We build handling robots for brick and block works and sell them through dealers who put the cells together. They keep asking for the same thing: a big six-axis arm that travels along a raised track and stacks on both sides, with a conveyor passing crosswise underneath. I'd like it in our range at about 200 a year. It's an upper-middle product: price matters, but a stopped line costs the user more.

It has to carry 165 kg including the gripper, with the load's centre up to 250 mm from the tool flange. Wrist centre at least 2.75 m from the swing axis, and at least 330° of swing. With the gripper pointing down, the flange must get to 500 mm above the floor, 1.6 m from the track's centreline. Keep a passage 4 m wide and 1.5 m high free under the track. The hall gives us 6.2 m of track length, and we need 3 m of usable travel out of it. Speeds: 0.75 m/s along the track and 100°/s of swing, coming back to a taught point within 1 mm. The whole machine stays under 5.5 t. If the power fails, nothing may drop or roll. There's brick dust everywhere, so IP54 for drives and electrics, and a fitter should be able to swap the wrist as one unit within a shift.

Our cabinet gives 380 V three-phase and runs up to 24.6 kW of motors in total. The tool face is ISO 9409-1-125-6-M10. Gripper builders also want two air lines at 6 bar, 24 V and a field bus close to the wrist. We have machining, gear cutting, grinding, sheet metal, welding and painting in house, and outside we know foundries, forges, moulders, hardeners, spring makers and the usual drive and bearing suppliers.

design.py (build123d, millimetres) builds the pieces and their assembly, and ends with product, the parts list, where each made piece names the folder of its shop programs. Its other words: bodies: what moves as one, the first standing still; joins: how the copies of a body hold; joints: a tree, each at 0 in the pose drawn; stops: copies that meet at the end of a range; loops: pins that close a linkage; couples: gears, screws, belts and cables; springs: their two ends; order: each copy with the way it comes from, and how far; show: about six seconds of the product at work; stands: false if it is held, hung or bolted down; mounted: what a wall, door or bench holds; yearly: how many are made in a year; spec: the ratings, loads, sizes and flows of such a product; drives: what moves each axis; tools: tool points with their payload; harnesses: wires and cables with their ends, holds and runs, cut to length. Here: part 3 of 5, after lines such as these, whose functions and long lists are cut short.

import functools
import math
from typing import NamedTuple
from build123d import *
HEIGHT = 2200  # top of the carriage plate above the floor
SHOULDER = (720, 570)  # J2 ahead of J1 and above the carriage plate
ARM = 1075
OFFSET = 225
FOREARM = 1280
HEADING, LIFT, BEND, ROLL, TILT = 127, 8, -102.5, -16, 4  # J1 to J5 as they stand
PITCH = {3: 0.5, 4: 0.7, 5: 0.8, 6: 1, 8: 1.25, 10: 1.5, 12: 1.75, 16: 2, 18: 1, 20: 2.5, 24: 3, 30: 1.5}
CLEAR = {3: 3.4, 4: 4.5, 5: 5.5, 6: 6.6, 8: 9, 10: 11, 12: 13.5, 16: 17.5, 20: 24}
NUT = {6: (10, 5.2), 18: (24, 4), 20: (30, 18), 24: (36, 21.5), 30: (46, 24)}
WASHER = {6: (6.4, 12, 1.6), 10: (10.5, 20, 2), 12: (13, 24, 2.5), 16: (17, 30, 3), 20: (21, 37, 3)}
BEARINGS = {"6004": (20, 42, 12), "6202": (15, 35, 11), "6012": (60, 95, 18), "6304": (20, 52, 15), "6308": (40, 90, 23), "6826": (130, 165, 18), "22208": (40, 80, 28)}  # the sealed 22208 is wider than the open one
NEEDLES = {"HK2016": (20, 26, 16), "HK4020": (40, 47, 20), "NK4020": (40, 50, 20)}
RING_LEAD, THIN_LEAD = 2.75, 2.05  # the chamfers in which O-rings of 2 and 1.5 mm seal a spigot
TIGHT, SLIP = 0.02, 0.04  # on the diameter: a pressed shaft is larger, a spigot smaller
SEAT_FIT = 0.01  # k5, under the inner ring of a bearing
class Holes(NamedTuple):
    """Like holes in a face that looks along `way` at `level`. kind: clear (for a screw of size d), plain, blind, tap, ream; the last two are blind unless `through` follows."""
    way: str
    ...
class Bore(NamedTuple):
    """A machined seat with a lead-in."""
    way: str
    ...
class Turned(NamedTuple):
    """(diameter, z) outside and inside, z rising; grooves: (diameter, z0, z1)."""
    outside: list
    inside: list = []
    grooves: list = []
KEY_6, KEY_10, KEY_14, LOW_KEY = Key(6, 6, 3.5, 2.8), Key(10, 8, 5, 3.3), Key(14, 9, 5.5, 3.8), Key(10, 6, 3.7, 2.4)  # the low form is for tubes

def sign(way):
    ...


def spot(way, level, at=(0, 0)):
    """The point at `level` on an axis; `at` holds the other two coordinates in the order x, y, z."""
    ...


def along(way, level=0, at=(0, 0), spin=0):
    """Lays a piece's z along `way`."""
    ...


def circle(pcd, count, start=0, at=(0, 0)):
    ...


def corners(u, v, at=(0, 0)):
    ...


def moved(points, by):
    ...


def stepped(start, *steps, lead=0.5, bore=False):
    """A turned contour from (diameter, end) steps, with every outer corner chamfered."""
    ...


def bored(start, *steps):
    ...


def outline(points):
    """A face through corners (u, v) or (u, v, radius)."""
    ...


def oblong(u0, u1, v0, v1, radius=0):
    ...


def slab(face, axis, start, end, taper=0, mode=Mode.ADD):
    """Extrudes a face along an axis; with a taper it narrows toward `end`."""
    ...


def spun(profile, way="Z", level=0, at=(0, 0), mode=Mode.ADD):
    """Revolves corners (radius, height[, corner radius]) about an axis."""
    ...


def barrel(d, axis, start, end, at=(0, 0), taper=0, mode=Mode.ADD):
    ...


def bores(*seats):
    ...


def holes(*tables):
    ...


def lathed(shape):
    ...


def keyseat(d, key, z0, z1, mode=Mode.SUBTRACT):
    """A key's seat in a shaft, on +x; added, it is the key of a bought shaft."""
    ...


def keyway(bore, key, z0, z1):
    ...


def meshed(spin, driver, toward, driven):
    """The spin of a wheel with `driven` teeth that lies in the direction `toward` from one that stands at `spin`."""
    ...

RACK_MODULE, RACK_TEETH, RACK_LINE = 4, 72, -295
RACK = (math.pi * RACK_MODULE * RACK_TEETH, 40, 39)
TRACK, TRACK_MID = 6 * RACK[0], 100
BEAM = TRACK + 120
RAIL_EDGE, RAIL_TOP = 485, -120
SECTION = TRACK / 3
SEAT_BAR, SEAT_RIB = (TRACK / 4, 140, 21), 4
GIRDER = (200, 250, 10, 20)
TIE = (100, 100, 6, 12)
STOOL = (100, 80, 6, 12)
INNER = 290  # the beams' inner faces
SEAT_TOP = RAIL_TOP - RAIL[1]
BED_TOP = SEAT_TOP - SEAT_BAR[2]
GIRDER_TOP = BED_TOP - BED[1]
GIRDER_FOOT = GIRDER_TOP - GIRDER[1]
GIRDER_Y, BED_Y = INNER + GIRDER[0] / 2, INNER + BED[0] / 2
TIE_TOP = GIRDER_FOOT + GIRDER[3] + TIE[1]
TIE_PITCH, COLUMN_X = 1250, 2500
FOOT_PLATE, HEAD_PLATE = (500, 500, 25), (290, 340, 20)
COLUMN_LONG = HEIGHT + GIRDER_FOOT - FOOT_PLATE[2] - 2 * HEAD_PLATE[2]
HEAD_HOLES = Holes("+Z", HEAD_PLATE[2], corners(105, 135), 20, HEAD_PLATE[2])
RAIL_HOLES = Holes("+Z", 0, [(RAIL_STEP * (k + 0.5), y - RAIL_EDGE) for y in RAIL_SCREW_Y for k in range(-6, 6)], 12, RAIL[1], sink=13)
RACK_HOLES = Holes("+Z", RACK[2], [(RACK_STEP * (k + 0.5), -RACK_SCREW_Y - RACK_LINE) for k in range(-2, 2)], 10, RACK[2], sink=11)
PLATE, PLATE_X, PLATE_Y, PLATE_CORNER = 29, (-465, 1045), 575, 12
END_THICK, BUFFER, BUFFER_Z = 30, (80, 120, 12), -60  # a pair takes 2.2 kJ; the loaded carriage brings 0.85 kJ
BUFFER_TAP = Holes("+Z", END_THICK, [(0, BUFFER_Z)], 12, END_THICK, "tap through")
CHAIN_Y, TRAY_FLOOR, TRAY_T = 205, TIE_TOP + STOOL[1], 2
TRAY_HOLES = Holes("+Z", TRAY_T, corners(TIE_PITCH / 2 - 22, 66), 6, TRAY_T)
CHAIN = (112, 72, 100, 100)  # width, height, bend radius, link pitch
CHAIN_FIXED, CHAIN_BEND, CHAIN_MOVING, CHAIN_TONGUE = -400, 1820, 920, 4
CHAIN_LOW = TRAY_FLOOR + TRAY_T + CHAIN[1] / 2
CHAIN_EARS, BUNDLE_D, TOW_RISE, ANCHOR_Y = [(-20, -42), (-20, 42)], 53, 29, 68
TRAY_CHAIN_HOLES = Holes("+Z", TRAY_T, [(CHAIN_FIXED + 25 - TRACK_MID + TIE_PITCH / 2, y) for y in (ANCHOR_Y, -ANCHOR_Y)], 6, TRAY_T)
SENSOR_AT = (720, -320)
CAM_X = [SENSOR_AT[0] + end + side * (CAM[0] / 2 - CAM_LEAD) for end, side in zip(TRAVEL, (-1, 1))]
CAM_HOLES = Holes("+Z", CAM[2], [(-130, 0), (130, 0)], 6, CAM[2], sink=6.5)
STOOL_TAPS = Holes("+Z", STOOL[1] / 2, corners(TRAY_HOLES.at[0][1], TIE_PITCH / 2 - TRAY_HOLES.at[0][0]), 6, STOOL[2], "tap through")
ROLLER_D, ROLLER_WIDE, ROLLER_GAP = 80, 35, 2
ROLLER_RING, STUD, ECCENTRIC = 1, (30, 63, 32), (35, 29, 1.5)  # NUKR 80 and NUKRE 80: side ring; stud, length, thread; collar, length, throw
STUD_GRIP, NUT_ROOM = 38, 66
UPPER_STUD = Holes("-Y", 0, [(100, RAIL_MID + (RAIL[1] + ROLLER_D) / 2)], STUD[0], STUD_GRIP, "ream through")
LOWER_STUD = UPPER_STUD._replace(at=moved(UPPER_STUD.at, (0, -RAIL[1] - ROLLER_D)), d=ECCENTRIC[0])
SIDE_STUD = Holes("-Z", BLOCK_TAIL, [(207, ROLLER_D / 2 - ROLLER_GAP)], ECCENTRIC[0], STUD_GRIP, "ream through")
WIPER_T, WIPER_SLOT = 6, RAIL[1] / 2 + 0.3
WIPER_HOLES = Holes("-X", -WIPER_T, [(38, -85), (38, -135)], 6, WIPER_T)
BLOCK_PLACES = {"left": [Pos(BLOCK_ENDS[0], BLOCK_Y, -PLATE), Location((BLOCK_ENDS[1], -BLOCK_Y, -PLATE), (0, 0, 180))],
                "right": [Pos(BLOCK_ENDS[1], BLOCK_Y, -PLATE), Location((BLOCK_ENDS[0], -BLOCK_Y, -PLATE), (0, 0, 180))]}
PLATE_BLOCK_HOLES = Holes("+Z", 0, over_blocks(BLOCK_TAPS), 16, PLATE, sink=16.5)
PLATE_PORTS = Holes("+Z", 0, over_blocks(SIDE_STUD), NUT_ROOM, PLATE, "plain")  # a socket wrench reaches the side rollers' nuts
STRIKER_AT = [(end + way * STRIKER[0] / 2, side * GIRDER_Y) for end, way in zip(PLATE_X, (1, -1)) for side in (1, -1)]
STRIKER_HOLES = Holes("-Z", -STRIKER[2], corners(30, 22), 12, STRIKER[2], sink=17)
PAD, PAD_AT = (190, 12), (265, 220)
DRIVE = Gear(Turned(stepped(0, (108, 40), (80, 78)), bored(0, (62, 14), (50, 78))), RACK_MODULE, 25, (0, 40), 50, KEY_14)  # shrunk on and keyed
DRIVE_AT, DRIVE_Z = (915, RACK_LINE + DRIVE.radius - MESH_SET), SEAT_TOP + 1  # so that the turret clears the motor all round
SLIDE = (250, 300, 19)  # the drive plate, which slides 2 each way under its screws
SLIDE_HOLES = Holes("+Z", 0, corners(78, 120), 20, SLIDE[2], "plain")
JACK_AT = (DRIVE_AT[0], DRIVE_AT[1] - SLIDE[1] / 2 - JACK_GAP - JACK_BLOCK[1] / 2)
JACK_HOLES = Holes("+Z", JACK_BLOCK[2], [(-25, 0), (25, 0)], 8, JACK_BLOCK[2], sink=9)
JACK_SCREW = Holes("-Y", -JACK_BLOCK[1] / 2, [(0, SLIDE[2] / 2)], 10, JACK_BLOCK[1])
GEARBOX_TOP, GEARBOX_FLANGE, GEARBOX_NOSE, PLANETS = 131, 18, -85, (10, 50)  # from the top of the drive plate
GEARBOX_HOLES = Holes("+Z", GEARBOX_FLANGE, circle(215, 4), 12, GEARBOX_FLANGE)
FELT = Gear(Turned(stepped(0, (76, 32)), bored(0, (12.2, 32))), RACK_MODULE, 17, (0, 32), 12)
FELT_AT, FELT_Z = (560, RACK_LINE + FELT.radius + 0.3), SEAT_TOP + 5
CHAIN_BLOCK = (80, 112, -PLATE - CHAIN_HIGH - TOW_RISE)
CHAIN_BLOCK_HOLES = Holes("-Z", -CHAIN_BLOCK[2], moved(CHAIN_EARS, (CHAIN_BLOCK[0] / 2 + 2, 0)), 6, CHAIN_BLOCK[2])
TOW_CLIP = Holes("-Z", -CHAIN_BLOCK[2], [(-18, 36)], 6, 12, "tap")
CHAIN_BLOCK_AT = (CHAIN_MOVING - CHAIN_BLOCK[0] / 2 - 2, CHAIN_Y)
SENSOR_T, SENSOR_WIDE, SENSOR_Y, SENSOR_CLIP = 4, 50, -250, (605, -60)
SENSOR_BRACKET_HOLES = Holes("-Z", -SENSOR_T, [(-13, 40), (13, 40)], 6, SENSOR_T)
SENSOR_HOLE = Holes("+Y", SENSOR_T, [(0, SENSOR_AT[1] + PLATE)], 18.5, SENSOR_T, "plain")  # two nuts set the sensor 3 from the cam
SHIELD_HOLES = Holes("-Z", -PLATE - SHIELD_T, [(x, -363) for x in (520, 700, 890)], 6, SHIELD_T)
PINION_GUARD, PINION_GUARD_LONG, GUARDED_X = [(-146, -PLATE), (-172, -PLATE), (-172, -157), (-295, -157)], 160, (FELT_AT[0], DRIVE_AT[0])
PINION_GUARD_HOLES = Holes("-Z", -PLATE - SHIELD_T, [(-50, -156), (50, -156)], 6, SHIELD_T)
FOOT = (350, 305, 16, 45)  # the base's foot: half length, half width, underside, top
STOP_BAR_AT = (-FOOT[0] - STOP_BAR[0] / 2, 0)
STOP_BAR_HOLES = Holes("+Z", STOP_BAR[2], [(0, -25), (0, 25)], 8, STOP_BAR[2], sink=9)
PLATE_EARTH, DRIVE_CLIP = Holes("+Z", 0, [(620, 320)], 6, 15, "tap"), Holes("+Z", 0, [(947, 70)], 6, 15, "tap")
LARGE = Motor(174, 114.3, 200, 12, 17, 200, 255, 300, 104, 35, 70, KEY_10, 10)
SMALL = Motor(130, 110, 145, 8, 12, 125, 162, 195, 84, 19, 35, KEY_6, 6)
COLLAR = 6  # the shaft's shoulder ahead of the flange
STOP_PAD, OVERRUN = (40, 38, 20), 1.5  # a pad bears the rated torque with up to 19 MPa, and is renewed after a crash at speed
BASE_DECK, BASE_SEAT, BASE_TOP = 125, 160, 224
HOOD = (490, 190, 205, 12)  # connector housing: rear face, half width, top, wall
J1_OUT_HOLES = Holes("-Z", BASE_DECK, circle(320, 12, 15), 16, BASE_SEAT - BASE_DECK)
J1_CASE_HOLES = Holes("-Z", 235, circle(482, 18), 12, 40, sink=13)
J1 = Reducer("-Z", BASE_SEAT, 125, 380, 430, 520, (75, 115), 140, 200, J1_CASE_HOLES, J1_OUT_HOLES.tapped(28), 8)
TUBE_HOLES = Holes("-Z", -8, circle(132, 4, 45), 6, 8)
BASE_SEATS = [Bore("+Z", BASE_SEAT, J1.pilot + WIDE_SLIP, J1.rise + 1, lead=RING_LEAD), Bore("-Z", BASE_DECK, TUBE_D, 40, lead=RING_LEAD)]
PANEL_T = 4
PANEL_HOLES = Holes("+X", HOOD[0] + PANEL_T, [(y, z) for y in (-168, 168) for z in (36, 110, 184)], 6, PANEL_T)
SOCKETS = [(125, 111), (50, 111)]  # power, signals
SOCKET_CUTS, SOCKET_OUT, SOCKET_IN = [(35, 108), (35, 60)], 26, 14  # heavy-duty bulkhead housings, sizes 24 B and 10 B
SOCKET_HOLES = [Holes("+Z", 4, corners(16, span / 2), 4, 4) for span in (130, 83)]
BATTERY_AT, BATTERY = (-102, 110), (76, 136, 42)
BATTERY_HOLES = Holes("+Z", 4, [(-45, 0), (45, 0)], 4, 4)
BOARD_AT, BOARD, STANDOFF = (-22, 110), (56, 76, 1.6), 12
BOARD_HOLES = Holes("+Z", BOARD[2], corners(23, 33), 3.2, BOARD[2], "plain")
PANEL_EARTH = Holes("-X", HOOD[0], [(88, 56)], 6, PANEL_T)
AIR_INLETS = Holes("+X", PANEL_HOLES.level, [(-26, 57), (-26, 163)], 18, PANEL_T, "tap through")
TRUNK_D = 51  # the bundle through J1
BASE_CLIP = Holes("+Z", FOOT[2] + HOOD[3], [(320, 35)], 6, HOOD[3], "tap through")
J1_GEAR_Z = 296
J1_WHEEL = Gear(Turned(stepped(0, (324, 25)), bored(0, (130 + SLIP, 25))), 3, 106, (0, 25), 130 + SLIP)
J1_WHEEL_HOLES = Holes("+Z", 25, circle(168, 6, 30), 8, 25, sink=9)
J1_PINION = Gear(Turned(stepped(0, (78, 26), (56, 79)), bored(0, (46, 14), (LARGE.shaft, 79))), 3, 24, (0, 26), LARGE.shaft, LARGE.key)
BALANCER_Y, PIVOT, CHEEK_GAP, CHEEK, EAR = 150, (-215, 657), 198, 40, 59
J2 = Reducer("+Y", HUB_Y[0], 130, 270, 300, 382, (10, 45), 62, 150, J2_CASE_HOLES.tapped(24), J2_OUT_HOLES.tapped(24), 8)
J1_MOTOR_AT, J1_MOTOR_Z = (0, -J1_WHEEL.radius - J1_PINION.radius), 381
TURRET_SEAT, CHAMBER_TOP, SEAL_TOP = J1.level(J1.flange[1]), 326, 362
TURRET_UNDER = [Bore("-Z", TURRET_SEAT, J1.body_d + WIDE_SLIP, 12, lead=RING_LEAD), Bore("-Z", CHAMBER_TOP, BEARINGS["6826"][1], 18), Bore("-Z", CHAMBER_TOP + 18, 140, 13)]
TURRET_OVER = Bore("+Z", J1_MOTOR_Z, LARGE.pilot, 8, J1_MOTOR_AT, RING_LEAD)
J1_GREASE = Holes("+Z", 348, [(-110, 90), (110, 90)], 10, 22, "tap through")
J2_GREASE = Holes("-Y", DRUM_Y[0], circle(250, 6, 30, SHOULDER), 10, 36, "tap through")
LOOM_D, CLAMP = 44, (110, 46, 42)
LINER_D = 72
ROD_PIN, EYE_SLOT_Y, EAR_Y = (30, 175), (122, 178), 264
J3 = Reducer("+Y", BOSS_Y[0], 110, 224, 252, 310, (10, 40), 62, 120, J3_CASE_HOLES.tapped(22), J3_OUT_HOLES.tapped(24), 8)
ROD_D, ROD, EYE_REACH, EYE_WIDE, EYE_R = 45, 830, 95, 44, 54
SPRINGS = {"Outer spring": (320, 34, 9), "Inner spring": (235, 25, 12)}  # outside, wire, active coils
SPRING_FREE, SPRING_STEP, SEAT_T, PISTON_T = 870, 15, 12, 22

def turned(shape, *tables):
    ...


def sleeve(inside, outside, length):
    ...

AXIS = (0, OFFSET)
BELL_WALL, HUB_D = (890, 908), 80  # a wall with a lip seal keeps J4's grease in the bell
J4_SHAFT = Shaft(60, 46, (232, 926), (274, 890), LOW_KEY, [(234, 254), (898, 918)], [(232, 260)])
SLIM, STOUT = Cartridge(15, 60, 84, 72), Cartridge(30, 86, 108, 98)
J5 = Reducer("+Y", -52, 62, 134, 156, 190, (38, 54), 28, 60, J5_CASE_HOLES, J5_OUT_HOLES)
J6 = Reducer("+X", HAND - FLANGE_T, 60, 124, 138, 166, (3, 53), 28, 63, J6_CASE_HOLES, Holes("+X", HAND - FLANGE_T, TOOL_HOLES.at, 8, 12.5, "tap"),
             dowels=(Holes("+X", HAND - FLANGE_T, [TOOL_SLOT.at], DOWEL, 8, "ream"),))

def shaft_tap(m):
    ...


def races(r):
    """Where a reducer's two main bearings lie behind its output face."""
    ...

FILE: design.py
def make_reducer_case(r):
    inner, body, rim = r.out_d / 2 + 0.5, r.body_d / 2 - TIGHT, r.flange_d / 2
    front = [(inner, -r.flange[0])] if r.flange[0] <= 10 else [(inner, -8), (body - 1, -8), (body, -9), (body, -r.flange[0])]
    with BuildPart() as case:
        spun(front + [(rim - 1, -r.flange[0]), (rim, -r.flange[0] - 1), (rim, -r.flange[1]), (body, -r.flange[1]), (body, 1 - r.length), (body - 1, -r.length), (inner, -r.length)], r.way, r.face)
        for z0, z1 in races(r):
            spun([(0, z0), (inner + 3, z0), (inner + 3, z1), (0, z1)], r.way, r.face, mode=Mode.SUBTRACT)
        holes(r.case_holes)
    return case.part


def make_main_bearing(r):
    z0, z1 = races(r)[0]
    return sleeve(r.out_d - 24, r.out_d + 7, min(z1 - z0, races(r)[1][1] - races(r)[1][0]))


def crank_ring(r):
    """Pitch circle of a reducer's three cranks and three posts, and their diameters."""
    band = r.out_d / 2 - 12 - r.bore / 2
    return r.bore + band, 0.4 * band, 0.6 * band


def make_carrier(r):
    (rear0, front), (back, rear1) = races(r)
    inner, outer, waist, end = r.bore / 2, r.out_d / 2, r.out_d / 2 - 12.03, -round(0.87 * r.length)
    pcd, crank, post = crank_ring(r)
    with BuildPart() as carrier:
        spun([(inner, r.rise), (r.pilot / 2 - 1, r.rise), (r.pilot / 2 - TIGHT, r.rise - 1), (r.pilot / 2 - TIGHT, 0), (outer, 0), (outer, front + 0.02), (waist, front + 0.02),
              (waist, back - 0.02), (outer, back - 0.02), (outer, end), (inner, end)], r.way, r.face)
        if r in (J1, J2, J3):
            gap = oblong(-outer, outer, -outer, outer).cut(*[Face(Wire.make_circle(post / 2, Plane((*at, 0)))) for at in circle(pcd, 3, 60)]).face()
            add(along(r.way, r.face) * Pos(0, 0, rear1) * Solid.extrude(gap, (0, 0, rear0 - rear1)), mode=Mode.SUBTRACT)
            add([along(r.way, r.face) * Solid.make_cylinder(crank / 2, front - end - 4, Plane((*at, end))) for at in circle(pcd, 3)], mode=Mode.SUBTRACT)
        holes(r.out_holes, *r.dowels)
    return carrier.part


def disc_thick(r):
    return (races(r)[0][0] - races(r)[1][1]) / 2


def make_cycloid_disc(r):
    pcd, crank, post = crank_ring(r)
    with BuildPart() as disc:
        with BuildSketch():
            Circle(r.out_d / 2 - 0.5)
            with PolarLocations(r.out_d / 2 + 1.5, 39):
                Circle(r.out_d / 40, mode=Mode.SUBTRACT)
            Circle(r.bore / 2 + 2, mode=Mode.SUBTRACT)
            with Locations(circle(pcd, 3)):
                Circle(crank / 2, mode=Mode.SUBTRACT)
            with Locations(circle(pcd, 3, 60)):
                Circle(post / 2 + 3, mode=Mode.SUBTRACT)
        extrude(amount=disc_thick(r) - 0.3)
    return disc.part


def make_crankshaft(r):
    pcd, crank, _ = crank_ring(r)
    return turned(Turned(stepped(-round(0.96 * r.length), (pcd - r.bore + 1, -round(0.87 * r.length) - 1), (crank, races(r)[0][1] - 4))))


def make_j1_input():
    return turned(Turned(stepped(-34, (138, -14), (190, 0), (130 + TIGHT, 48)), [(114, -34), (114, 48)]), J1_WHEEL_HOLES.tapped(14, "tap through"))


def make_input_gear():
    with BuildPart() as gear:
        lathed(Turned(stepped(COLLAR, (60, 96)), bored(COLLAR, (LARGE.shaft, 71), (11, 76), (22, 96))))
        keyway(LARGE.shaft, LARGE.key, COLLAR, 71)
    return gear.part


def make_j4_input():
    with BuildPart() as hub:
        lathed(Turned(stepped(890, (HUB_D, 940), (62, 990), lead=2), bored(890, (60 + SLIP, 927), (46, 990))))
        keyway(J4_SHAFT.d, LOW_KEY, 890, 927)
    return hub.part


def make_j5_input():
    with BuildPart() as shaft:
        lathed(Turned(stepped(43, (34, 46.95), (J5.bore - 0.06, 106.05), (34, 112), (20, 136.5)), [], SLIM.shaft.grooves[1:]))
        keyseat(20, KEY_6, *SLIM.keys[1], Mode.ADD)
    return shaft.part


def make_j6_input():
    with BuildPart() as shaft:
        lathed(Turned(stepped(SLIM.toe - 3.5, (20 + SEAT_FIT, 55), (J6.bore - 0.06, 190)), [], SLIM.shaft.grooves[:1]))
        keyseat(20, KEY_6, *SLIM.keys[0])
    return shaft.part


SMALL_MITRE, LARGE_MITRE = (2, 24, 10), (2.5, 32, 13)  # module, teeth, face width
SHIM = 0.5  # behind each mitre gear, picked to set its mesh


def make_mitre(size, bore, toe, back, hub, key):
    """The apex is the origin; one tooth lies on +x."""
    m, count, width = size
    bore += SLIP
    r, s = m * count / 2, math.sqrt(0.5)
    k = 1 - width * s / r
    flank = [(h * m, m * (math.pi / 4 - 0.05 - 0.364 * h - 0.075 * h * h)) for h in (-1.4, -0.5, 0, 0.5, 1)]
    heel = [Vector(r + h * s, side * half, r - h * s) for side, run in ((1, flank), (-1, flank[::-1])) for h, half in run]
    tooth = Solid.make_loft([Wire.make_polygon([p * f for p in heel]) for f in (k + 0.005, 0.995)], True)
    root = (r - 1.25 * m * s, r + 1.25 * m * s)
    boss = min(bore / 2 + 5, toe - 1)
    with BuildPart() as gear:
        spun([(bore / 2, toe), (boss, toe), (boss, k * root[1] + 1), (k * root[0], k * root[1]), root, (root[0] - 3, root[1] + 3), (hub / 2 + 3, root[1] + 3),
              (hub / 2 + 3, back - 1), (hub / 2, back - 1), (hub / 2, back), (bore / 2, back)])
        with PolarLocations(0, count):
            add(tooth)
        keyway(bore, key, toe, back)
    return gear.part


def make_gearbox_case():
    with BuildPart() as case:
        spun([(33, GEARBOX_NOSE), (60, GEARBOX_NOSE), (64.97, GEARBOX_NOSE + 8), (64.97, 0), (120, 0), (120, GEARBOX_FLANGE, 2), (88, GEARBOX_FLANGE, 4),
              (88, 86), (80, 91), (80, GEARBOX_TOP), (33, GEARBOX_TOP)])
        slab(oblong(-88, 88, -88, 88, 12), "Z", GEARBOX_TOP - 36, GEARBOX_TOP)
        bores(Bore("+Z", GEARBOX_TOP, LARGE.pilot, 6))
        barrel(66, "Z", GEARBOX_NOSE, GEARBOX_TOP, mode=Mode.SUBTRACT)
        barrel(140, "Z", *PLANETS, mode=Mode.SUBTRACT)
        holes(GEARBOX_HOLES, LARGE.bolts("+Z", GEARBOX_TOP, depth=24))
    return case.part


PINION_FOOT = DRIVE_Z - SLIDE[2]
GEARBOX_TAP = Holes("-Z", PINION_FOOT + 15, [(0, 0)], 10, 24, "tap")


def make_gearbox_output():
    with BuildPart() as output:
        lathed(Turned(stepped(GEARBOX_TAP.level, (DRIVE.bore + TIGHT, PINION_FOOT + 78), (65.9, PLANETS[0] + 0.05), (138, PLANETS[1] - 0.05))))
        keyseat(DRIVE.bore, DRIVE.key, PINION_FOOT + 19, PINION_FOOT + 75, Mode.ADD)
        holes(GEARBOX_TAP)
    return output.part


def make_gearbox_input():
    with BuildPart() as hub:
        lathed(Turned(stepped(COLLAR, (65.9, GEARBOX_TOP - PLANETS[1]))))
        barrel(LARGE.shaft, "Z", COLLAR, LARGE.reach + 1, mode=Mode.SUBTRACT)
        keyway(LARGE.shaft, LARGE.key, COLLAR, LARGE.reach + 1)
    return hub.part


def make_roller_stud(eccentric):
    """z = 0 bears on the block; the roller lies above it."""
    top, (d, length, _) = 2 * ROLLER_RING + ROLLER_WIDE, STUD
    with BuildPart() as stud:
        lathed(Turned(stepped(-length, (d, 0), (47, 5), (36, top - 5), (47, top))))
        if eccentric:
            barrel(ECCENTRIC[0] - SLIP, "Z", 0, -ECCENTRIC[1], (ECCENTRIC[2], 0))
        for z, way in ((top, -1), (-length, 1)):
            with BuildSketch(Plane.XY.offset(z)):
                RegularPolygon(7, 6, major_radius=False)
            extrude(amount=10 * way, mode=Mode.SUBTRACT)
    return stud.part


def make_roller():
    top = ROLLER_RING + ROLLER_WIDE
    return turned(Turned(stepped(ROLLER_RING, (ROLLER_D, top), lead=1), bored(ROLLER_RING, (47.5, 5.05), (36.06, top - 4.05), (47.5, top))))


def make_port_plug():
    """A thin cup whose two ribs grip the hole."""
    wall, rib = NUT_ROOM - 1, NUT_ROOM + 0.2
    with BuildPart() as plug:
        lathed(Turned(stepped(-12, (wall, -10), (rib, -8), (wall, -6), (rib, -4), (wall, 0), (NUT_ROOM + 4, 1.5), lead=0.3)))
        barrel(NUT_ROOM - 4, "Z", -12, -1, mode=Mode.SUBTRACT)
    return plug.part


def make_buffer(d, length, stud):
    with BuildPart() as buffer:
        spun([(0, -1.2 * stud), (stud / 2, -1.2 * stud), (stud / 2, 0), (d / 2, 0), (d / 2, length, d / 8), (0, length)])
    return buffer.part


def make_loom_seal():
    """Soft rubber on the wall between the base's open room and the connector housing, slit below the loom."""
    floor = FOOT[2] + HOOD[3]
    middle = (BASE_CLIP.at[0][1] - clip_reach(TRUNK_D), floor + TRUNK_D / 2 + 3)
    with BuildPart() as seal:
        slab(oblong(-130, 130, floor, 138), "X", 305, 311)
        barrel(TRUNK_D + 1, "X", 304, 312, middle, mode=Mode.SUBTRACT)
        slab(oblong(middle[0] - 0.3, middle[0] + 0.3, floor - 1, middle[1]), "X", 304, 312, mode=Mode.SUBTRACT)
    return seal.part


def make_lubricator():
    with BuildPart() as cartridge:
        spun([(0, -12), (6, -12), (6, 0), (13, 0), (13, 22), (36, 42, 6), (36, 150, 6), (22, 156), (22, 172, 3), (0, 172)])
    return cartridge.part


def make_stop_pad():
    with BuildPart() as pad:
        Box(*STOP_PAD, align=(Align.CENTER, Align.CENTER, Align.MIN))
    return pad.part


def make_sensor():
    return turned(Turned(stepped(-27, (18, 33), (12, 45))))


def make_energy_chain():
    """Side links and cross bars; the origin is the middle of the bend."""
    wide, high, bend, pitch = CHAIN
    lower, upper = CHAIN_BEND - CHAIN_FIXED, CHAIN_BEND - CHAIN_MOVING

    def band(half):
        return outline([(-lower, -bend - half), (bend + half, -bend - half, bend + half), (bend + half, bend + half, bend + half), (-upper, bend + half),
                        (-upper, bend - half), (bend - half, bend - half, bend - half), (bend - half, half - bend, bend - half), (-lower, half - bend)])

    slit = (band(high / 2) - oblong(-lower, 0, -bend, bend) - Circle(bend)).face()
    with BuildPart() as chain:
        slab(band(high / 2), "Y", -wide / 2, wide / 2)
        slab(band(high / 2 - 6), "Y", 9 - wide / 2, wide / 2 - 9, mode=Mode.SUBTRACT)
        slab(slit, "Y", -19, 19, mode=Mode.SUBTRACT)  # the cables are pushed in here
        gaps = [Pos(-pitch * (k + 0.5), 0, z) for run, z in ((lower, -bend), (upper, bend)) for k in range(int(run / pitch - 0.5))]
        with Locations(gaps + [Rot(0, a, 0) * Pos(0, 0, bend) for a in (30, 90, 150)]):
            Box(0.55 * pitch, wide - 18, high + 12, mode=Mode.SUBTRACT)
        for side in (-1, 1):
            slab(oblong(-upper - 38, -upper, side * wide / 4, side * wide / 2), "Z", bend + TOW_RISE - CHAIN_TONGUE, bend + TOW_RISE)
        holes(Holes("+Z", bend + TOW_RISE, moved(CHAIN_EARS, (-upper, 0)), 6, CHAIN_TONGUE))
    return chain.part


def make_chain_anchor():
    """One of the two angles that hold the last link; its screw is on the origin."""
    face = CHAIN[0] / 2 + 0.05 - ANCHOR_Y
    with BuildPart() as anchor:
        slab(outline([(face, 0), (8, 0), (8, CHAIN_TONGUE), (face + CHAIN_TONGUE, CHAIN_TONGUE), (face + CHAIN_TONGUE, 50), (face, 50)]), "X", -22, 22)
        holes(Holes("+Z", CHAIN_TONGUE, [(0, 0)], 6, CHAIN_TONGUE))
    return anchor.part


def make_bulkhead(bore, floor):
    """An air union or a round socket with a hexagon and an M18x1 neck."""
    with BuildPart() as fitting:
        lathed(Turned(stepped(-20, (18, 0), (19, 22))))
        with BuildSketch():
            RegularPolygon(11, 6, major_radius=False)
        extrude(amount=7)
        barrel(bore, "Z", floor, 22, mode=Mode.SUBTRACT)
    return fitting.part


def make_socket(k):
    (wide, long), (u, v) = SOCKET_CUTS[k], SOCKET_HOLES[k].at[0]
    with BuildPart() as socket:
        slab(outline([(*p, 4) for p in corners(u + 5.5, v + 5)]), "Z", 0, 4)
        slab(outline([(*p, 3) for p in corners(wide / 2 - 0.5, long / 2 - 0.5)]), "Z", -SOCKET_IN, SOCKET_OUT)
        holes(SOCKET_HOLES[k])
    return socket.part


def make_battery_case():
    wide, high, deep = BATTERY
    with BuildPart() as case:
        slab(oblong(-wide / 2, wide / 2, -high / 2, high / 2, 8), "Z", 0, deep)
        fillet(case.edges().group_by(Axis.Z)[-1], 4)
        slab(oblong(-51, 51, -12, 12, 5), "Z", 0, 4)
        barrel(15, "Z", -PANEL_T - 5, 0)
        holes(BATTERY_HOLES)
    return case.part


def clip_reach(d):
    return max(32, d / 2 + 10)


def make_clip(d):
    """A cushioned P-clip: its screw on the origin, the bundle along x."""
    with BuildPart() as clip:
        barrel(d + 6, "X", -8, 8, (clip_reach(d), d / 2 + 3))
        slab(oblong(-8, 8, -8, clip_reach(d)), "Z", 0, 3)
        barrel(d, "X", -8, 8, (clip_reach(d), d / 2 + 3), mode=Mode.SUBTRACT)
        holes(Holes("+Z", 3, [(0, 0)], 6, 3))
    return clip.part


# ================================================================ the links' frames as they stand
CARRIAGE = Pos(0, 0, HEIGHT)
TURRET = CARRIAGE * Rot(0, 0, HEADING)
AT_J2 = TURRET * Pos(SHOULDER[0], 0, SHOULDER[1])
LOWER = AT_J2 * Rot(0, -LIFT, 0)
AT_J3 = LOWER * Pos(ARM, 0, 0)
UPPER = AT_J3 * Rot(0, -BEND, 0)
SHAFTS = UPPER * along("+X", 0, AXIS)
AT_J4 = UPPER * Pos(FOREARM, 0, OFFSET)
WRIST = AT_J4 * Rot(ROLL, 0, 0)
HANDED = WRIST * Rot(0, -TILT, 0)
PULL = Vector(SHOULDER) + Vector(ROD_PIN).rotate(Axis.Z, LIFT) - Vector(PIVOT)
CAN = TURRET * Location((PIVOT[0], BALANCER_Y, PIVOT[1]), (0, -math.degrees(math.atan2(PULL.Y, PULL.X)), 0))
ROD_X = PULL.length - EYE_REACH - ROD
PISTON_X = ROD_X - len(SPRINGS) * SPRING_STEP

# ================================================================ pieces
YELLOW, DARK, PALE, BLUE, BLACK = "#e6c21e paint", "#46484b paint", "#b4b6b4 paint", "#93a3b0 paint", "blackened steel"
S355, SHEET, IRON, GEARS, C45, CROMO, CAST_AL, AL = ("structural steel S355", "mild steel S235", "ductile iron", "case-hardening steel 16MnCr5", "steel C45",
                                                     "alloy steel 42CrMo4", "aluminium A356", "aluminium 6061-T6")
MADE = [(S355, BLUE, "Foot plate, Head plate, Column, Girder, Cross tie, Tray stool, Rail bed, Seat bar, End plate"),
        (S355, PALE, "Carriage plate, Drive plate, Jack block, Base pad, Stop bar"), (S355, YELLOW, "Front plate"),
        (SHEET, BLUE, "Cable tray"), (SHEET, DARK, "Connector panel, Sensor bracket, Rack shield, Pinion guard"), (SHEET, YELLOW, "Loom guard, Arm cover, Can lid, Motor guard, Service plate"),
        (C45, "#57503c steel", "Rail"), (C45, BLACK, "Rack, Limit cam, Roller block left, Roller block right, Striker block, Pin cap, Spring seat, Piston, Tool flange, Felt spindle"),
        (C45, "steel", "Cable tube, Eye spacer, J5 cartridge, J6 cartridge"), (C45, YELLOW, "Rod eye, Rod guide"),
        (CROMO, "steel", "Pivot pin, Rod pin, J4 shaft, J5 shaft, J5 cross shaft, J6 cross shaft, Idler pin"),
        (GEARS, "steel", "Track pinion, J1 wheel, J1 pinion, J4 pinion, J5 pinion, J6 pinion, J4 wheel, J5 wheel, J6 wheel, J5 spur, J6 spur, J5 idler, J6 idler"),
        (IRON, DARK, "Base"), (IRON, YELLOW, "Turret, Lower arm, Balancer can, Wrist fork, Tilt housing"), (CAST_AL, YELLOW, "Elbow housing, Forearm"),
        (AL, YELLOW, "Loom clamp, Near cheek cover, Far cheek cover"), (AL, "aluminium", "Tow block"),
        ("acetal (POM)", "white plastic", "Wiper"), ("hardened shaft steel", "chrome", "Balancer rod"), ("hardened shaft steel", "steel", "J6 shaft"),
        ("spring steel", BLACK, ", ".join(SPRINGS)), ("FR4", "green", "Battery board")]
PIECES = {name: {"folder": name.lower().replace(" ", "_"), "material": material, "finish": finish} for material, finish, names in MADE for name in names.split(", ")}
PLACES, BODIES, JOINS, JOINTS, COUPLES = {}, {"frame": []}, [], [], []


def point(frame, *at):
    return [round(v, 4) for v in (frame * Pos(*at)).position]


def toward(frame, way="+Z"):
    step = spot(way, sign(way)) if isinstance(way, str) else Vector(way).normalized()
    return [round(v, 9) for v in (frame * Pos(step)).position - frame.position]


def threads(*tables):
    return [{"male": False, "d": h.d, "pitch": PITCH[h.d], "from": list(spot(h.way, h.level, at)), "to": list(spot(h.way, h.level - sign(h.way) * h.depth, at))}
            for h in tables if "tap" in h.kind for at in h.at]


def stud(d, z0, z1):
    return [{"male": True, "d": d, "pitch": PITCH[d], "from": [0, 0, z0], "to": [0, 0, z1]}]


def buy(name, what, finish=None, grams=None, material=None, **more):
    PIECES[name] = {"bought": what, **{k: v for k, v in dict(finish=finish, grams=grams, material=material, **more).items() if v}}
    return name


def fit(name, body, *places):
    """Enters copies of a piece on a body (none for a spring), and gives their names."""
    known = PLACES.setdefault(name, [])
    names = [f"{name}-{len(known) + k + 1}" for k in range(len(places))]
    known += places
    if body:
        BODIES.setdefault(body, []).extend(names)
    return names


def put(copies, frame=None, way="+Z", travel=100, aside=None):
    """With `aside`, the piece comes in from that side before its last straight move."""
    if aside:
        return {"put": copies, "path": [[travel * v for v in toward(frame, way)], [450 * v for v in toward(frame, aside)]]}
    return {"put": copies, **({"from": toward(frame, way), "travel": travel} if frame else {})}


def group(name, steps, frame, way, travel, aside=None):
    """Built aside, then brought in as one."""
    return [*[s for s in steps if "group" in s], {"group": name, "steps": [s for s in steps if "group" not in s]}, put(["@" + name], frame, way, travel, aside)]


def join(how, first, *others):
    JOINS.extend([first, other, how] for other in others)


def screws(body, frames, table, length, painted=False, aside=None):
    """Class 12.9, set with a sealing thread locker."""
    frames = frames if isinstance(frames, list) else [frames]
    name = buy(f"{'Painted screw' if painted else 'Screw'} M{table.d}x{length}", f"ISO4762 M{table.d}x{length}", YELLOW if painted else BLACK)
    seats = [f * along(table.way, table.level - sign(table.way) * table.sink, at) for f in frames for at in table.at]
    return put(fit(name, body, *seats), frames[0], table.way, length + table.sink + 1, aside)


def screws_round(body, frame, table, length, painted=False):
    """Screws under an overhang, each brought in from its own side."""
    return [screws(body, frame, table._replace(at=[at]), length, painted, tuple(spot(table.way, 0, at))) for at in table.at]


def washers(body, frame, table, aside=None):
    """Hardened, 300 HV."""
    seats = [frame * along(table.way, table.level - sign(table.way) * table.sink, at) for at in table.at]
    return put(fit(buy(f"Washer M{table.d}", f"ISO7089 M{table.d}", BLACK), body, *seats), frame, table.way, table.sink + 10, aside)


def washers_round(body, frame, table):
    return [washers(body, frame, table._replace(at=[at]), tuple(spot(table.way, 0, at))) for at in table.at]


def washed(table):
    """The same screws, standing on washers."""
    return table._replace(level=table.level + sign(table.way) * WASHER[table.d][2])


def o_ring(body, frame, seat):
    cord = round(2 * seat.lead / RING_LEAD, 1)
    size = f"{round(seat.d)}x{cord:g}"
    return put(fit(buy(f"O-ring {size}", f"ORING {size}", "black rubber"), body, frame * along(seat.way, seat.level, seat.at) * Pos(0, 0, -0.4 * cord)), frame, seat.way, 20)


def grease_plugs(body, frame, ports):
    """Set screws with thread sealant, just under the skin."""
    name = buy("Grease plug", "ISO4026 M10x10", YELLOW)
    return [put(fit(name, body, *[frame * along(h.way, h.level - sign(h.way), at) for at in h.at]), frame, h.way, 15) for h in ports]


def end_screw(body, frame, level, d, washer):
    """A washer and a screw in the end of a shaft."""
    thick = 3 if d == 6 else 4
    name = buy(f"End washer {washer}", f"shaft end washer {CLEAR[d]} x {washer} x {thick}", BLACK, material="steel")
    return [put(fit(name, body, frame * Pos(0, 0, level)), frame, "+Z", 60), screws(body, frame, Holes("+Z", level + thick, [(0, 0)], d, thick), 16 if d == 6 else 25)]


def bearing(number, place, shaft, housing):
    """shaft, housing: (body, copy) that the inner and the outer ring sit on; a shaft without a copy slides in its ring."""
    bore, outside, width = BEARINGS[number]
    what = f"BEARING {number}" if number in ("6004", "6202") else f"sealed {'spherical roller' if number == '22208' else 'ball'} bearing {number}, {bore} x {outside} x {width}"
    rings = [fit(buy(f"Bearing {number} {ring}", what, "steel", material="steel"), body, place)[0] for ring, (body, *_) in (("inner", shaft), ("outer", housing))]
    join("press", rings[0], *shaft[1:])
    join("glue", rings[1], housing[1])  # removable bearing retainer
    return rings


def needles(number, body, place, seat):
    copies = fit(buy(f"Needle bearing {number}", "sealed, greased needle roller bearing {} x {} x {}".format(*NEEDLES[number]), "steel", material="steel"), body, place)
    join("press", seat, *copies)
    return copies

def key(body, frame, shaft, d, size, span):
    length = round(span[1] - span[0])
    name = buy(f"Key {size.wide}x{length}", f"parallel key DIN 6885 A {size.wide} x {size.high} x {length}", "steel", material="steel")
    copies = fit(name, body, frame * Pos(d / 2 - size.sunk, 0, span[0]))
    join("press", shaft, *copies)
    return put(copies, frame, "+X", 10)


def circlip(d, body, place, shaft, way):
    copies = fit(buy(f"Circlip {d}", f"circlip DIN 471 {d}", BLACK, material="spring steel", flexible=True), body, place)
    join("snap", *copies, shaft)
    return put(copies, place, way, 10)


def hinge(name, on, moves, frame, way="+Z", **more):
    JOINTS.append({"name": name, "type": "hinge", "on": on, "moves": moves, "at": point(frame), "axis": toward(frame, way), **more})


def geared(name, on, frame, drive, ratio, between, way="+Z", **more):
    """A body that turns freely on `on` and follows the joint `drive`."""
    hinge(name, on, name, frame, way)
    COUPLES.append({"follows": name, "drive": drive, "ratio": ratio, "between": between, **more})


MOTORS = {"Track": (LARGE, "AC servo motor 3 kW 380 V, 14.3 N m at 2000 rpm,", 22000),
          "Main": (LARGE, "AC servo motor 4.7 kW 380 V, 30 N m at 1500 rpm, 4000 rpm at most, brake torque 40 N m,", 27000),
          "Wrist": (SMALL, "AC servo motor 2.5 kW 380 V, 12 N m at 2000 rpm, 4000 rpm at most,", 10000)}
MOTOR_OF, CAP_TURN = {}, {"Track": 90, "J6": 90}


def motor(axis, kind, body, frame, spin=0):
    m, what, grams = MOTORS[kind]
    what += " with 24 V power-off brake and absolute encoder"
    parts = [*fit(buy(f"{kind} motor stator", what, "black paint", 0.58 * grams, "steel"), body, frame),
             *fit(buy(f"{kind} motor rotor", what, "steel", 0.25 * grams, "steel", threads=threads(shaft_tap(m))), f"{axis} rotor", frame * Rot(0, 0, spin)),
             *fit(buy(f"{kind} motor brake", what, "black paint", 0.15 * grams, "steel"), body, frame),
             *fit(buy(f"{kind} motor encoder", what, "#b5201c plastic", 0.02 * grams, "PBT-GF30"), body, frame * Rot(0, 0, CAP_TURN.get(axis, 0)))]
    MOTOR_OF[axis] = (m, frame, parts)
    return parts


def motor_screws(axis, body):
    m, frame, _ = MOTOR_OF[axis]
    return screws(body, frame, m.bolts("-Z", -m.flange, kind="clear"), 35 if m is LARGE else 25)


RATIO = {"Track": 12, "J1": 45, "J2": 260, "J3": 190, "J4": 85, "J5": 111, "J6": 81}


def reducer(axis, r, kg, case, carrier):
    """case, carrier: (body, frame). Gives the unit's name and copies, case and carrier first."""
    what = f"cycloidal reducer with main bearings and lip seals, {r.flange_d} mm, ratio {RATIO[axis]}"
    inside, face = r in (J1, J2, J3), along(r.way, r.face)
    parts = [*fit(buy(f"{axis} reducer case", what, YELLOW if r in (J2, J3) else "black paint", 390 * kg, "steel", threads=threads(r.case_holes)), *case),
             *fit(buy(f"{axis} reducer carrier", what, BLACK, (340 if inside else 530) * kg, "steel", threads=threads(r.out_holes)), *carrier),
             *fit(buy(f"{axis} main bearing", what, "steel", material="steel"), case[0], *[case[1] * face * Pos(0, 0, z) for z, _ in races(r)])]
    if inside:
        parts += fit(buy(f"{axis} cycloid disc", what, "steel", 65 * kg, "steel"), carrier[0], *[carrier[1] * face * Pos(0, 0, races(r)[1][1] + k * (disc_thick(r) + 0.3)) for k in (0, 1)])
        parts += fit(buy(f"{axis} crankshaft", what, "steel", 20 * kg, "steel"), carrier[0], *[carrier[1] * face * Pos(at) for at in circle(crank_ring(r)[0], 3)])
    return what, parts


CLIPS = {}


def clip(hold, d, body, place, aside=None):
    copies = fit(buy(f"Cable clip {d}", f"cushioned P-clip {d} mm", "black rubber", 20, "steel"), body, place)
    CLIPS[hold] = {"by": copies[0], "at": point(place, 0, clip_reach(d), d / 2 + 3), "along": toward(place, "+X")}
    return [put(copies, place, "+Z", 25, aside), screws(body, place, Holes("+Z", 3, [(0, 0)], 6, 3), 12, aside=aside)]


def loom_clamp(hold, body, place, shells):
    """The loom runs along x of `place`; the last shell lies on +z."""
    liner = fit(buy("Loom liner", f"split rubber cable sleeve {LOOM_D} x {LINER_D} x {CLAMP[1]}", "#6b7177 plastic", material="rubber"), body, place * along("+X", -CLAMP[1] / 2))
    CLIPS[hold] = {"by": liner[0], "after": liner[0], "at": point(place), "along": toward(place, "+X")}
    under = [put(fit("Loom clamp", body, place * Rot(180, 0, 0)), place, "+Z", 40)] if shells == 2 else []
    return [*under, put(liner, place, "+Z", 40), put(fit("Loom clamp", body, place), place, "+Z", 40)]


def bulkheads(name, body, frame, table, places):
    what = {"Air union": "push-in bulkhead union for 12 mm hose, M18x1", "Tool socket": "6-pole panel socket 48 V 10 A with its cable, M18x1"}[name]
    return put(fit(buy(name, what, "steel", material="brass", threads=stud(18, 0, -20)), body, *[frame * along(table.way, table.level, at) for at in places]), frame, table.way, 25)


EARTHS = {}


def earth(name, body, frame, table, length, out):
    """A screw of its own for an earth wire's ring, on bare metal."""
    step = screws(body, frame, table, length)
    EARTHS[name] = {"on": step["put"][0], "by": f"ring M{table.d}", "at": point(frame, *spot(table.way, table.level, table.at[0])), "out": toward(frame, out), "row": toward(frame, table.way)}
    return step


def nuts(d, body, frames, table, level):
    way = ("-" if sign(table.way) > 0 else "+") + table.way[-1]
    return put(fit(buy(f"Nut M{d}", f"ISO4032 M{d}", "zinc steel"), body, *[f * along(way, level, at) for f in frames for at in table.at]), frames[0], way, 2 * d)


# ================================================================ order of assembly
def build_track():
    mid = CARRIAGE * Pos(TRACK_MID, 0, 0)
    sides = [mid, mid * Rot(0, 0, 180)]  # the near beam, and the far one
    posts = [mid * Pos(x, y, GIRDER_FOOT - HEAD_PLATE[2]) for x, y in corners(COLUMN_X, GIRDER_Y)]
    feet = fit("Foot plate", "frame", *[Pos(p.position.X, p.position.Y, 0) for p in posts])
    columns = fit("Column", "frame", *[p * Location((0, 0, -HEAD_PLATE[2] - COLUMN_LONG / 2), (0, 90, 0)) for p in posts])
    heads = fit("Head plate", "frame", *[p * Pos(0, 0, -HEAD_PLATE[2]) for p in posts])
    pads = fit("Head plate", "frame", *posts)
    girders = fit("Girder", "frame", *[s * Pos(0, -GIRDER_Y, GIRDER_TOP - GIRDER[1] / 2) for s in sides])
    ties = fit("Cross tie", "frame", *[mid * Location((TIE_PITCH * k, 0, TIE_TOP - TIE[1] / 2), (0, 0, 90)) for k in range(-2, 3)])
    stools = fit("Tray stool", "frame", *[mid * Location((TIE_PITCH * k, CHAIN_Y, TIE_TOP + STOOL[1] / 2), (0, 0, 90)) for k in range(-2, 3)])
    beds = fit("Rail bed", "frame", *[s * Pos(0, BED_Y, BED_TOP) for s in sides[::-1]])
    ends = [[s * along("+X", BEAM / 2, (y, 0)) for y in (-GIRDER_Y, GIRDER_Y)] for s in sides]
    plates = [fit("End plate", "frame", *places) for places in ends]
    for foot, column, head in zip(feet, columns, heads):
        join("weld", column, foot, head)  # MAG fillet welds throughout
    for tie, stool in zip(ties, stools):
        join("weld", tie, stool, *girders)
    join("weld", girders[0], beds[0], *pads[2:], plates[0][0], plates[1][1])
    join("weld", girders[1], beds[1], *pads[:2], plates[0][1], plates[1][0])
    for k in (0, 1):
        join("weld", beds[k], plates[k][0], plates[1 - k][1])
    frame = [put(girders[:1]), put(ties, mid, "+Y"), put(girders[1:], mid, "+Y"), put(stools, mid), put(pads, mid, "-Z"),
             put(beds, mid), *[put(p, s, "+X") for p, s in zip(plates, sides)]]
    steps = [put(feet), put(columns, mid), put(heads, mid), *group("beams", frame, mid, "+Z", 200), screws("frame", posts, HEAD_HOLES, 65), nuts(20, "frame", posts, HEAD_HOLES, -HEAD_PLATE[2])]
    for bed, s in zip(beds, sides[::-1]):
        bars = fit("Seat bar", "frame", *[s * Pos((k + 0.5) * SEAT_BAR[0], 0, SEAT_TOP) for k in range(-2, 2)])
        join("glue", bed, *bars)  # the epoxy fills what the bed is out of true; its layer is not drawn
        steps += [put([bar], mid) for bar in bars]
    rails = [s * Pos(k * SECTION, RAIL_EDGE, RAIL_TOP) for s in sides for k in (-1, 0, 1)]
    racks = [mid * Pos((k + 0.5) * RACK[0], RACK_LINE, SEAT_TOP) for k in range(-3, 3)]
    trays = [mid * Pos(TIE_PITCH * (k + 0.5), CHAIN_Y, TRAY_FLOOR) for k in range(-2, 2)]
    cams = [CARRIAGE * along("+Y", -INNER, (x, SENSOR_AT[1])) for x in CAM_X]
    buffer = buy("Track buffer", "cellular polyurethane crane buffer 80 x 120, 1.1 kJ, with M12 stud", "black rubber", 480, "rubber", threads=stud(12, 0, -14.4))
    chain = buy("Energy chain", "energy chain 94 x 60 inside, bend radius 100, with end brackets", "black plastic", 6500, "PA6")
    anchor = buy("Chain anchor", "mounting bracket for the fixed end of a cable carrier", "black plastic", 15, "PA6")
    return [*steps, *[put(fit("Rail", "frame", at), mid) for at in rails], screws("frame", rails, RAIL_HOLES, 55),
            *[put(fit("Rack", "frame", at), mid) for at in racks], screws("frame", racks, RACK_HOLES, 40),
            put(fit("Cable tray", "frame", *trays), mid, "+Z", 250), screws("frame", trays, TRAY_HOLES, 12),
            earth("frame", "frame", mid * Location((-2 * TIE_PITCH, CHAIN_Y, TIE_TOP + STOOL[1] / 2), (0, 0, 90)), STOOL_TAPS._replace(at=STOOL_TAPS.at[:1]), 12, "+Y"),
            put(fit("Limit cam", "frame", *cams), mid, "+Y"), screws("frame", cams, CAM_HOLES, 12, aside="-Y"),
            *[put(fit(buffer, "frame", *[p * along("+Z", END_THICK, BUFFER_TAP.at[0]) * Location((0, 0, -END_THICK), (180, 0, 0)) for p in places]), places[0], "-Z", 30) for places in ends],
            put(fit(chain, "carriage", CARRIAGE * Pos(CHAIN_BEND, CHAIN_Y, CHAIN_LOW + CHAIN[2])), mid, "+Z", 300),
            put(fit(anchor, "frame", *[trays[1] * along("+Z", TRAY_T, at, spin) for at, spin in zip(TRAY_CHAIN_HOLES.at, (0, 180))]), mid),
            screws("frame", trays[1], TRAY_CHAIN_HOLES._replace(level=TRAY_T + CHAIN_TONGUE), 16), nuts(6, "frame", trays[1:2], TRAY_CHAIN_HOLES, 0)]


def roller(block, table, flip, rail, outward):
    """A cam roller in its bore, with its nut; `outward` leads from the rail to its axis."""
    eccentric, (d, length, thread) = table.d == ECCENTRIC[0], STUD
    kind, what = ("Eccentric cam roller", "cam roller NUKRE 80 with eccentric collar") if eccentric else ("Cam roller", "cam roller NUKR 80")
    place = block * along(table.way, table.level, (flip * table.at[0][0], table.at[0][1])) * Pos(-ECCENTRIC[2] * eccentric, 0, 0)
    body = f"roller {len(PLACES.get('Roller nut', [])) + 1}"
    parts = [*fit(buy(f"{kind} stud", what, "steel", 620, "steel", threads=stud(d, thread - length, -length)), "carriage", place), *fit(buy(kind, what, "steel", 1000, "steel"), body, place)]
    nut = buy("Roller nut", "hexagon nut ISO 8673 M30x1.5", BLACK, material="steel", threads=threads(Holes("+Z", NUT[d][1], [(0, 0)], d, NUT[d][1], "tap through")))
    sense = Vector(outward).cross(Vector(1, 0, 0)).dot(Vector(toward(place)))
    geared(body, "carriage", place * Pos(0, 0, 20), "Track", -round(sense) * 360 / math.pi / ROLLER_D, [parts[1], rail], friction=True)
    return [put(parts, place, "+Z", length + 5), put(fit(nut, "carriage", place * along("-Z", -STUD_GRIP)), place, "-Z", 60)]


def build_carriage():
    steps = []
    for hand, places in BLOCK_PLACES.items():
        flip = 1 if hand == "left" else -1
        for at in (CARRIAGE * place for place in places):
            rail = "Rail-5" if at.position.Y < 0 else "Rail-2"  # the rollers run on all three lengths of their side
            wiper = at * Pos(WIPER_T * (flip < 0), 0, 0)
            fixing = WIPER_HOLES if flip > 0 else WIPER_HOLES._replace(way="+X", level=WIPER_T)
            block = [put(fit(f"Roller block {hand}", "carriage", at)), *roller(at, UPPER_STUD, flip, rail, (0, 0, 1)),
                     *roller(at, LOWER_STUD, flip, rail, (0, 0, -1)), *roller(at, SIDE_STUD, flip, rail, toward(at, "+Y")),
                     put(fit("Wiper", "carriage", wiper), at, (-flip, 0, 0), 30), washers("carriage", at, fixing), screws("carriage", at, washed(fixing), 16)]
            steps += group(f"{hand} block {len(PLACES[f'Roller block {hand}'])}", block, at, "+Y", 100)
    guards = [CARRIAGE * Pos(x, 0, 0) for x in GUARDED_X]
    pads = [CARRIAGE * Pos(x, y, PAD[1] / 2) * Rot(180 * (y < 0), 180 * (x < 0), 0) * Pos(0, 0, -PAD[1] / 2) for x, y in corners(*PAD_AT)]
    tow, bracket, bar = CARRIAGE * Pos(*CHAIN_BLOCK_AT, -PLATE), CARRIAGE * Pos(SENSOR_AT[0], SENSOR_Y, -PLATE), CARRIAGE * Pos(STOP_BAR_AT)
    sensor = buy("Limit sensor", "inductive proximity switch M18x1, 24 V, normally closed, with M12 plug", "steel", 60, "brass", threads=stud(18, -27, 33))
    locknut = buy("Sensor nut", "thin lock nut M18x1, 24 across flats", "steel", material="brass", threads=threads(Holes("+Z", NUT[18][1], [(0, 0)], 18, NUT[18][1], "tap through")))

    def on_rack(gear, at, z):
        """The place of a wheel, spun so that a tooth stands in a gap of the rack."""
        return CARRIAGE * along("+Z", z, at, (-90 + math.degrees((TRACK_MID - at[0]) / gear.radius)) % (360 / gear.teeth))

    felt, pinion, box = on_rack(FELT, FELT_AT, FELT_Z), on_rack(DRIVE, DRIVE_AT, DRIVE_Z), CARRIAGE * Pos(*DRIVE_AT, SLIDE[2])
    strikers, jack, clamps = [CARRIAGE * Pos(*at, -PLATE) for at in STRIKER_AT], CARRIAGE * Pos(JACK_AT), SLIDE_HOLES._replace(d=16)
    greaser = [put(fit("Felt spindle", "carriage", felt)), put(fit(buy("Felt pinion", "felt lubricating pinion, module 4, 17 teeth", "grey felt", 60, "felt"), "felt pinion", felt), felt, "-Z", 40),
               *end_screw("carriage", felt * Rot(180, 0, 0), 0.3, 6, 25)]
    join("glue", "Felt spindle-1", "Carriage plate-1")  # the lubricator draws its shoulder up to the plate
    plate = [put(fit("Carriage plate", "carriage", CARRIAGE)), put(fit("Sensor bracket", "carriage", bracket), bracket, "-Z"), screws("carriage", bracket, SENSOR_BRACKET_HOLES, 16),
             put(fit(sensor, "carriage", bracket * along("+Y", 0, SENSOR_HOLE.at[0])), bracket, "+Y", 40),
             *[put(fit(locknut, "carriage", bracket * along(way, level, SENSOR_HOLE.at[0])), bracket, way, 45) for way, level in (("+Y", SENSOR_T), ("-Y", 0))],
             put(fit("Striker block", "carriage", *strikers), bracket, "-Z"), screws("carriage", strikers, STRIKER_HOLES, 80),
             put(fit("Rack shield", "carriage", CARRIAGE), bracket, "-Z"), screws("carriage", CARRIAGE, SHIELD_HOLES, 12), earth("carriage", "carriage", CARRIAGE, PLATE_EARTH, 12, "-Y"),
             *clip("drive", 19, "carriage", CARRIAGE * along("+Z", 0, DRIVE_CLIP.at[0], 90)), *clip("under", 5, "carriage", CARRIAGE * along("-Z", -PLATE, SENSOR_CLIP, 180))]
    what, top = f"planetary gearbox 180 mm, ratio {RATIO['Track']}", box * along("-Z", GEARBOX_TOP, spin=-90)
    unit = [*fit(buy("Gearbox case", what, "aluminium", 15000, "steel", threads=threads(LARGE.bolts("+Z", GEARBOX_TOP, depth=24))), "carriage", box),
            *fit(buy("Gearbox output", what, "steel", 9000, "steel", threads=threads(GEARBOX_TAP)), "track pinion", pinion * Pos(0, 0, -PINION_FOOT)),
            *fit(buy("Gearbox input", what, "steel", 1500, "steel"), "Track rotor", top)]
    drive = [put(unit), put(fit("Track pinion", "track pinion", pinion), box, "-Z", 80), *end_screw("track pinion", pinion * Rot(180, 0, 0), -14, 10, 60)]
    join("press", unit[1], "Track pinion-1")
    parts = motor("Track", "Track", "carriage", top)
    plugs = fit(buy("Port plug", f"push-in blanking plug for a {NUT_ROOM} mm hole", "#cfd1cf plastic", material="PA6"), "carriage", *[CARRIAGE * Pos(at) for at in PLATE_PORTS.at])
    join("press", "Carriage plate-1", *plugs)
    # both pinions run in all six lengths of rack
    geared("track pinion", "carriage", pinion, "Track", -math.degrees(1 / DRIVE.radius), ["Track pinion-1", "Rack-4"])
    geared("felt pinion", "carriage", felt, "Track", -math.degrees(1 / FELT.radius), ["Felt pinion-1", "Rack-4"])
    geared("Track rotor", "carriage", top, "track pinion", -RATIO["Track"], [unit[2], unit[1]], unit=True)
    return [*steps, *group("plate", plate, CARRIAGE, "+Z", 400), screws("carriage", CARRIAGE, PLATE_BLOCK_HOLES, 35), put(plugs, box, "+Z", 20),
            *group("greaser", greaser, felt, "-Z", 32), put(fit(buy("Lubricator", "automatic lubricator 125 ml, M12", "#9a9da3 plastic", 230, "PA6", threads=stud(12, 0, -12)), "carriage", CARRIAGE * Pos(FELT_AT)), box),
            put(fit("Tow block", "carriage", tow), tow, "-Y", 150), screws("carriage", tow, CHAIN_BLOCK_HOLES._replace(level=-CHAIN_BLOCK[2] - CHAIN_TONGUE), 45),
            *clip("tow", BUNDLE_D, "carriage", tow * along("-Z", TOW_CLIP.level, TOW_CLIP.at[0])),
            put(fit("Drive plate", "carriage", box), box), washers("carriage", box, clamps), screws("carriage", box, washed(clamps), 50),
            put(fit("Jack block", "carriage", jack), box), screws("carriage", jack, JACK_HOLES, 25), screws("carriage", jack, JACK_SCREW, 40),
            *group("track drive", drive, box, "+Z", 200), screws("carriage", box, GEARBOX_HOLES, 35), put(parts, box), motor_screws("Track", "carriage"),
            put(fit("Pinion guard", "carriage", *guards), CARRIAGE, "+Y", 66, "-Z"), screws("carriage", guards, PINION_GUARD_HOLES, 12),
            put(fit("Base pad", "carriage", *pads), box), put(fit("Stop bar", "carriage", bar), box), screws("carriage", bar, STOP_BAR_HOLES, 25)]


def build_turret():
    what, unit = reducer("J1", J1, 100, ("turret", TURRET), ("carriage", CARRIAGE))
    gear, top = TURRET * Pos(0, 0, J1_GEAR_Z), TURRET * along("-Z", J1_MOTOR_Z, J1_MOTOR_AT, 180)
    unit += fit(buy("J1 centre gear", what, "steel", 3000, "steel", threads=threads(J1_WHEEL_HOLES.tapped(14))), "J1 wheel", gear)
    spin = meshed(0, J1_WHEEL.teeth, -90, J1_PINION.teeth)
    pinion = gear * along("+Z", 0, J1_MOTOR_AT, spin)
    drive = [put(motor("J1", "Main", "turret", top, 180 - spin)), put(fit("J1 pinion", "J1 rotor", pinion), top), *end_screw("J1 rotor", top, LARGE.reach + 1, 10, 44)]
    geared("J1 wheel", "turret", gear, "J1", RATIO["J1"], [unit[-1], unit[1]], unit=True)
    geared("J1 rotor", "turret", pinion, "J1 wheel", -J1_WHEEL.teeth / J1_PINION.teeth, ["J1 pinion-1", "J1 wheel-1"])
    seal = fit(buy("J1 seal", "radial shaft seal 110 x 140 x 12", "black rubber", 90, "rubber NBR"), "turret", TURRET * Pos(0, 0, TURRET_UNDER[2].level + 1))
    join("press", *seal, "Turret-1")
    casting = [put(fit("Turret", "turret", TURRET)), put(seal, TURRET, "-Z"), o_ring("turret", TURRET, TURRET_UNDER[0])]
    core = [put(unit), put(fit("J1 wheel", "J1 wheel", gear), gear), screws("J1 wheel", gear, J1_WHEEL_HOLES, 25),
            put(bearing("6826", TURRET * Pos(0, 0, CHAMBER_TOP), ("J1 wheel", unit[-1]), ("turret", "Turret-1")), gear),
            *group("turret casting", casting, TURRET, "+Z", 100), screws("turret", TURRET, J1_CASE_HOLES, 45)]
    tube = CARRIAGE * Pos(0, 0, BASE_DECK)
    return [put(fit("Base", "carriage", CARRIAGE)), *[o_ring("carriage", CARRIAGE, seat) for seat in BASE_SEATS], *group("turret", core, TURRET, "+Z", 150), screws("carriage", CARRIAGE, J1_OUT_HOLES, 60),
            put(fit("Cable tube", "carriage", tube), tube, "-Z", 360), screws("carriage", tube, TUBE_HOLES, 20),
            o_ring("turret", TURRET, TURRET_OVER), *group("J1 drive", drive, TURRET, "+Z", 120), motor_screws("J1", "turret"), screws("turret", TURRET, J1_GREASE, 12, True), screws("turret", TURRET, J2_GREASE, 12, True)]


PANEL = CARRIAGE * along("+X", PANEL_HOLES.level)


def build_panel():
    board = CARRIAGE * along("-X", PANEL_HOLES.level - STANDOFF, BOARD_AT)
    posts = fit(buy("Standoff", f"STANDOFF M3x{STANDOFF}"), "carriage", *[board * Pos(*at, -STANDOFF) for at in BOARD_HOLES.at])
    join("press", "Connector panel-1", *posts)
    join("glue", "Connector panel-1", "Base-1", "Battery case-1")  # a liquid gasket, which seals and can be parted
    sockets, case = [PANEL * Pos(at) for at in SOCKETS], PANEL * Pos(BATTERY_AT)
    steps = [put(fit("Connector panel", "carriage", CARRIAGE)), put(posts, PANEL, "+Z", 20), put(fit("Battery board", "carriage", board), board), screws("carriage", board, BOARD_HOLES._replace(d=3), 8),
             put([*fit(buy("Power socket", "modular heavy-duty bulkhead socket 24 B: 12 poles 690 V 40 A, 20 poles 500 V 16 A, 12 poles 250 V 10 A, 2 earth contacts", "#7d8084 paint", 340, "aluminium"), "carriage", sockets[0]),
                  *fit(buy("Signal socket", "heavy-duty bulkhead socket 10 B, 42 poles, 250 V 10 A", "#7d8084 paint", 240, "aluminium"), "carriage", sockets[1]),
                  *fit(buy("Battery case", "battery case with 4 D cells, 6 V", "black plastic", 700, "ABS"), "carriage", case)], PANEL),
             *[screws("carriage", socket, table, 8) for socket, table in zip(sockets, SOCKET_HOLES)],
             earth("base", "carriage", CARRIAGE, PANEL_EARTH, 12, "-Y"), nuts(6, "carriage", [CARRIAGE], PANEL_EARTH, PANEL_HOLES.level),
             screws("carriage", case, BATTERY_HOLES, 8), bulkheads("Air union", "carriage", CARRIAGE, AIR_INLETS, AIR_INLETS.at)]
    return [*group("panel", steps, PANEL, "+Z", 80), screws("carriage", CARRIAGE, PANEL_HOLES, 12)]


def main_drive(axis, what, carrier, body, frame):
    parts = motor(axis, "Main", body, frame)
    gear = fit(buy(f"{axis} input gear", what, "steel", 1300, "steel"), f"{axis} rotor", frame)
    geared(f"{axis} rotor", body, frame, axis, RATIO[axis] * (-1 if axis == "J2" else 1), [*gear, carrier], unit=True)
    steps = [put(parts), put(gear, frame), screws(f"{axis} rotor", frame, Holes("+Z", 76, [(0, 0)], 10, 5), 25)]
    return [*group(f"{axis} drive", steps, frame, "-Z", 120), motor_screws(axis, body)]
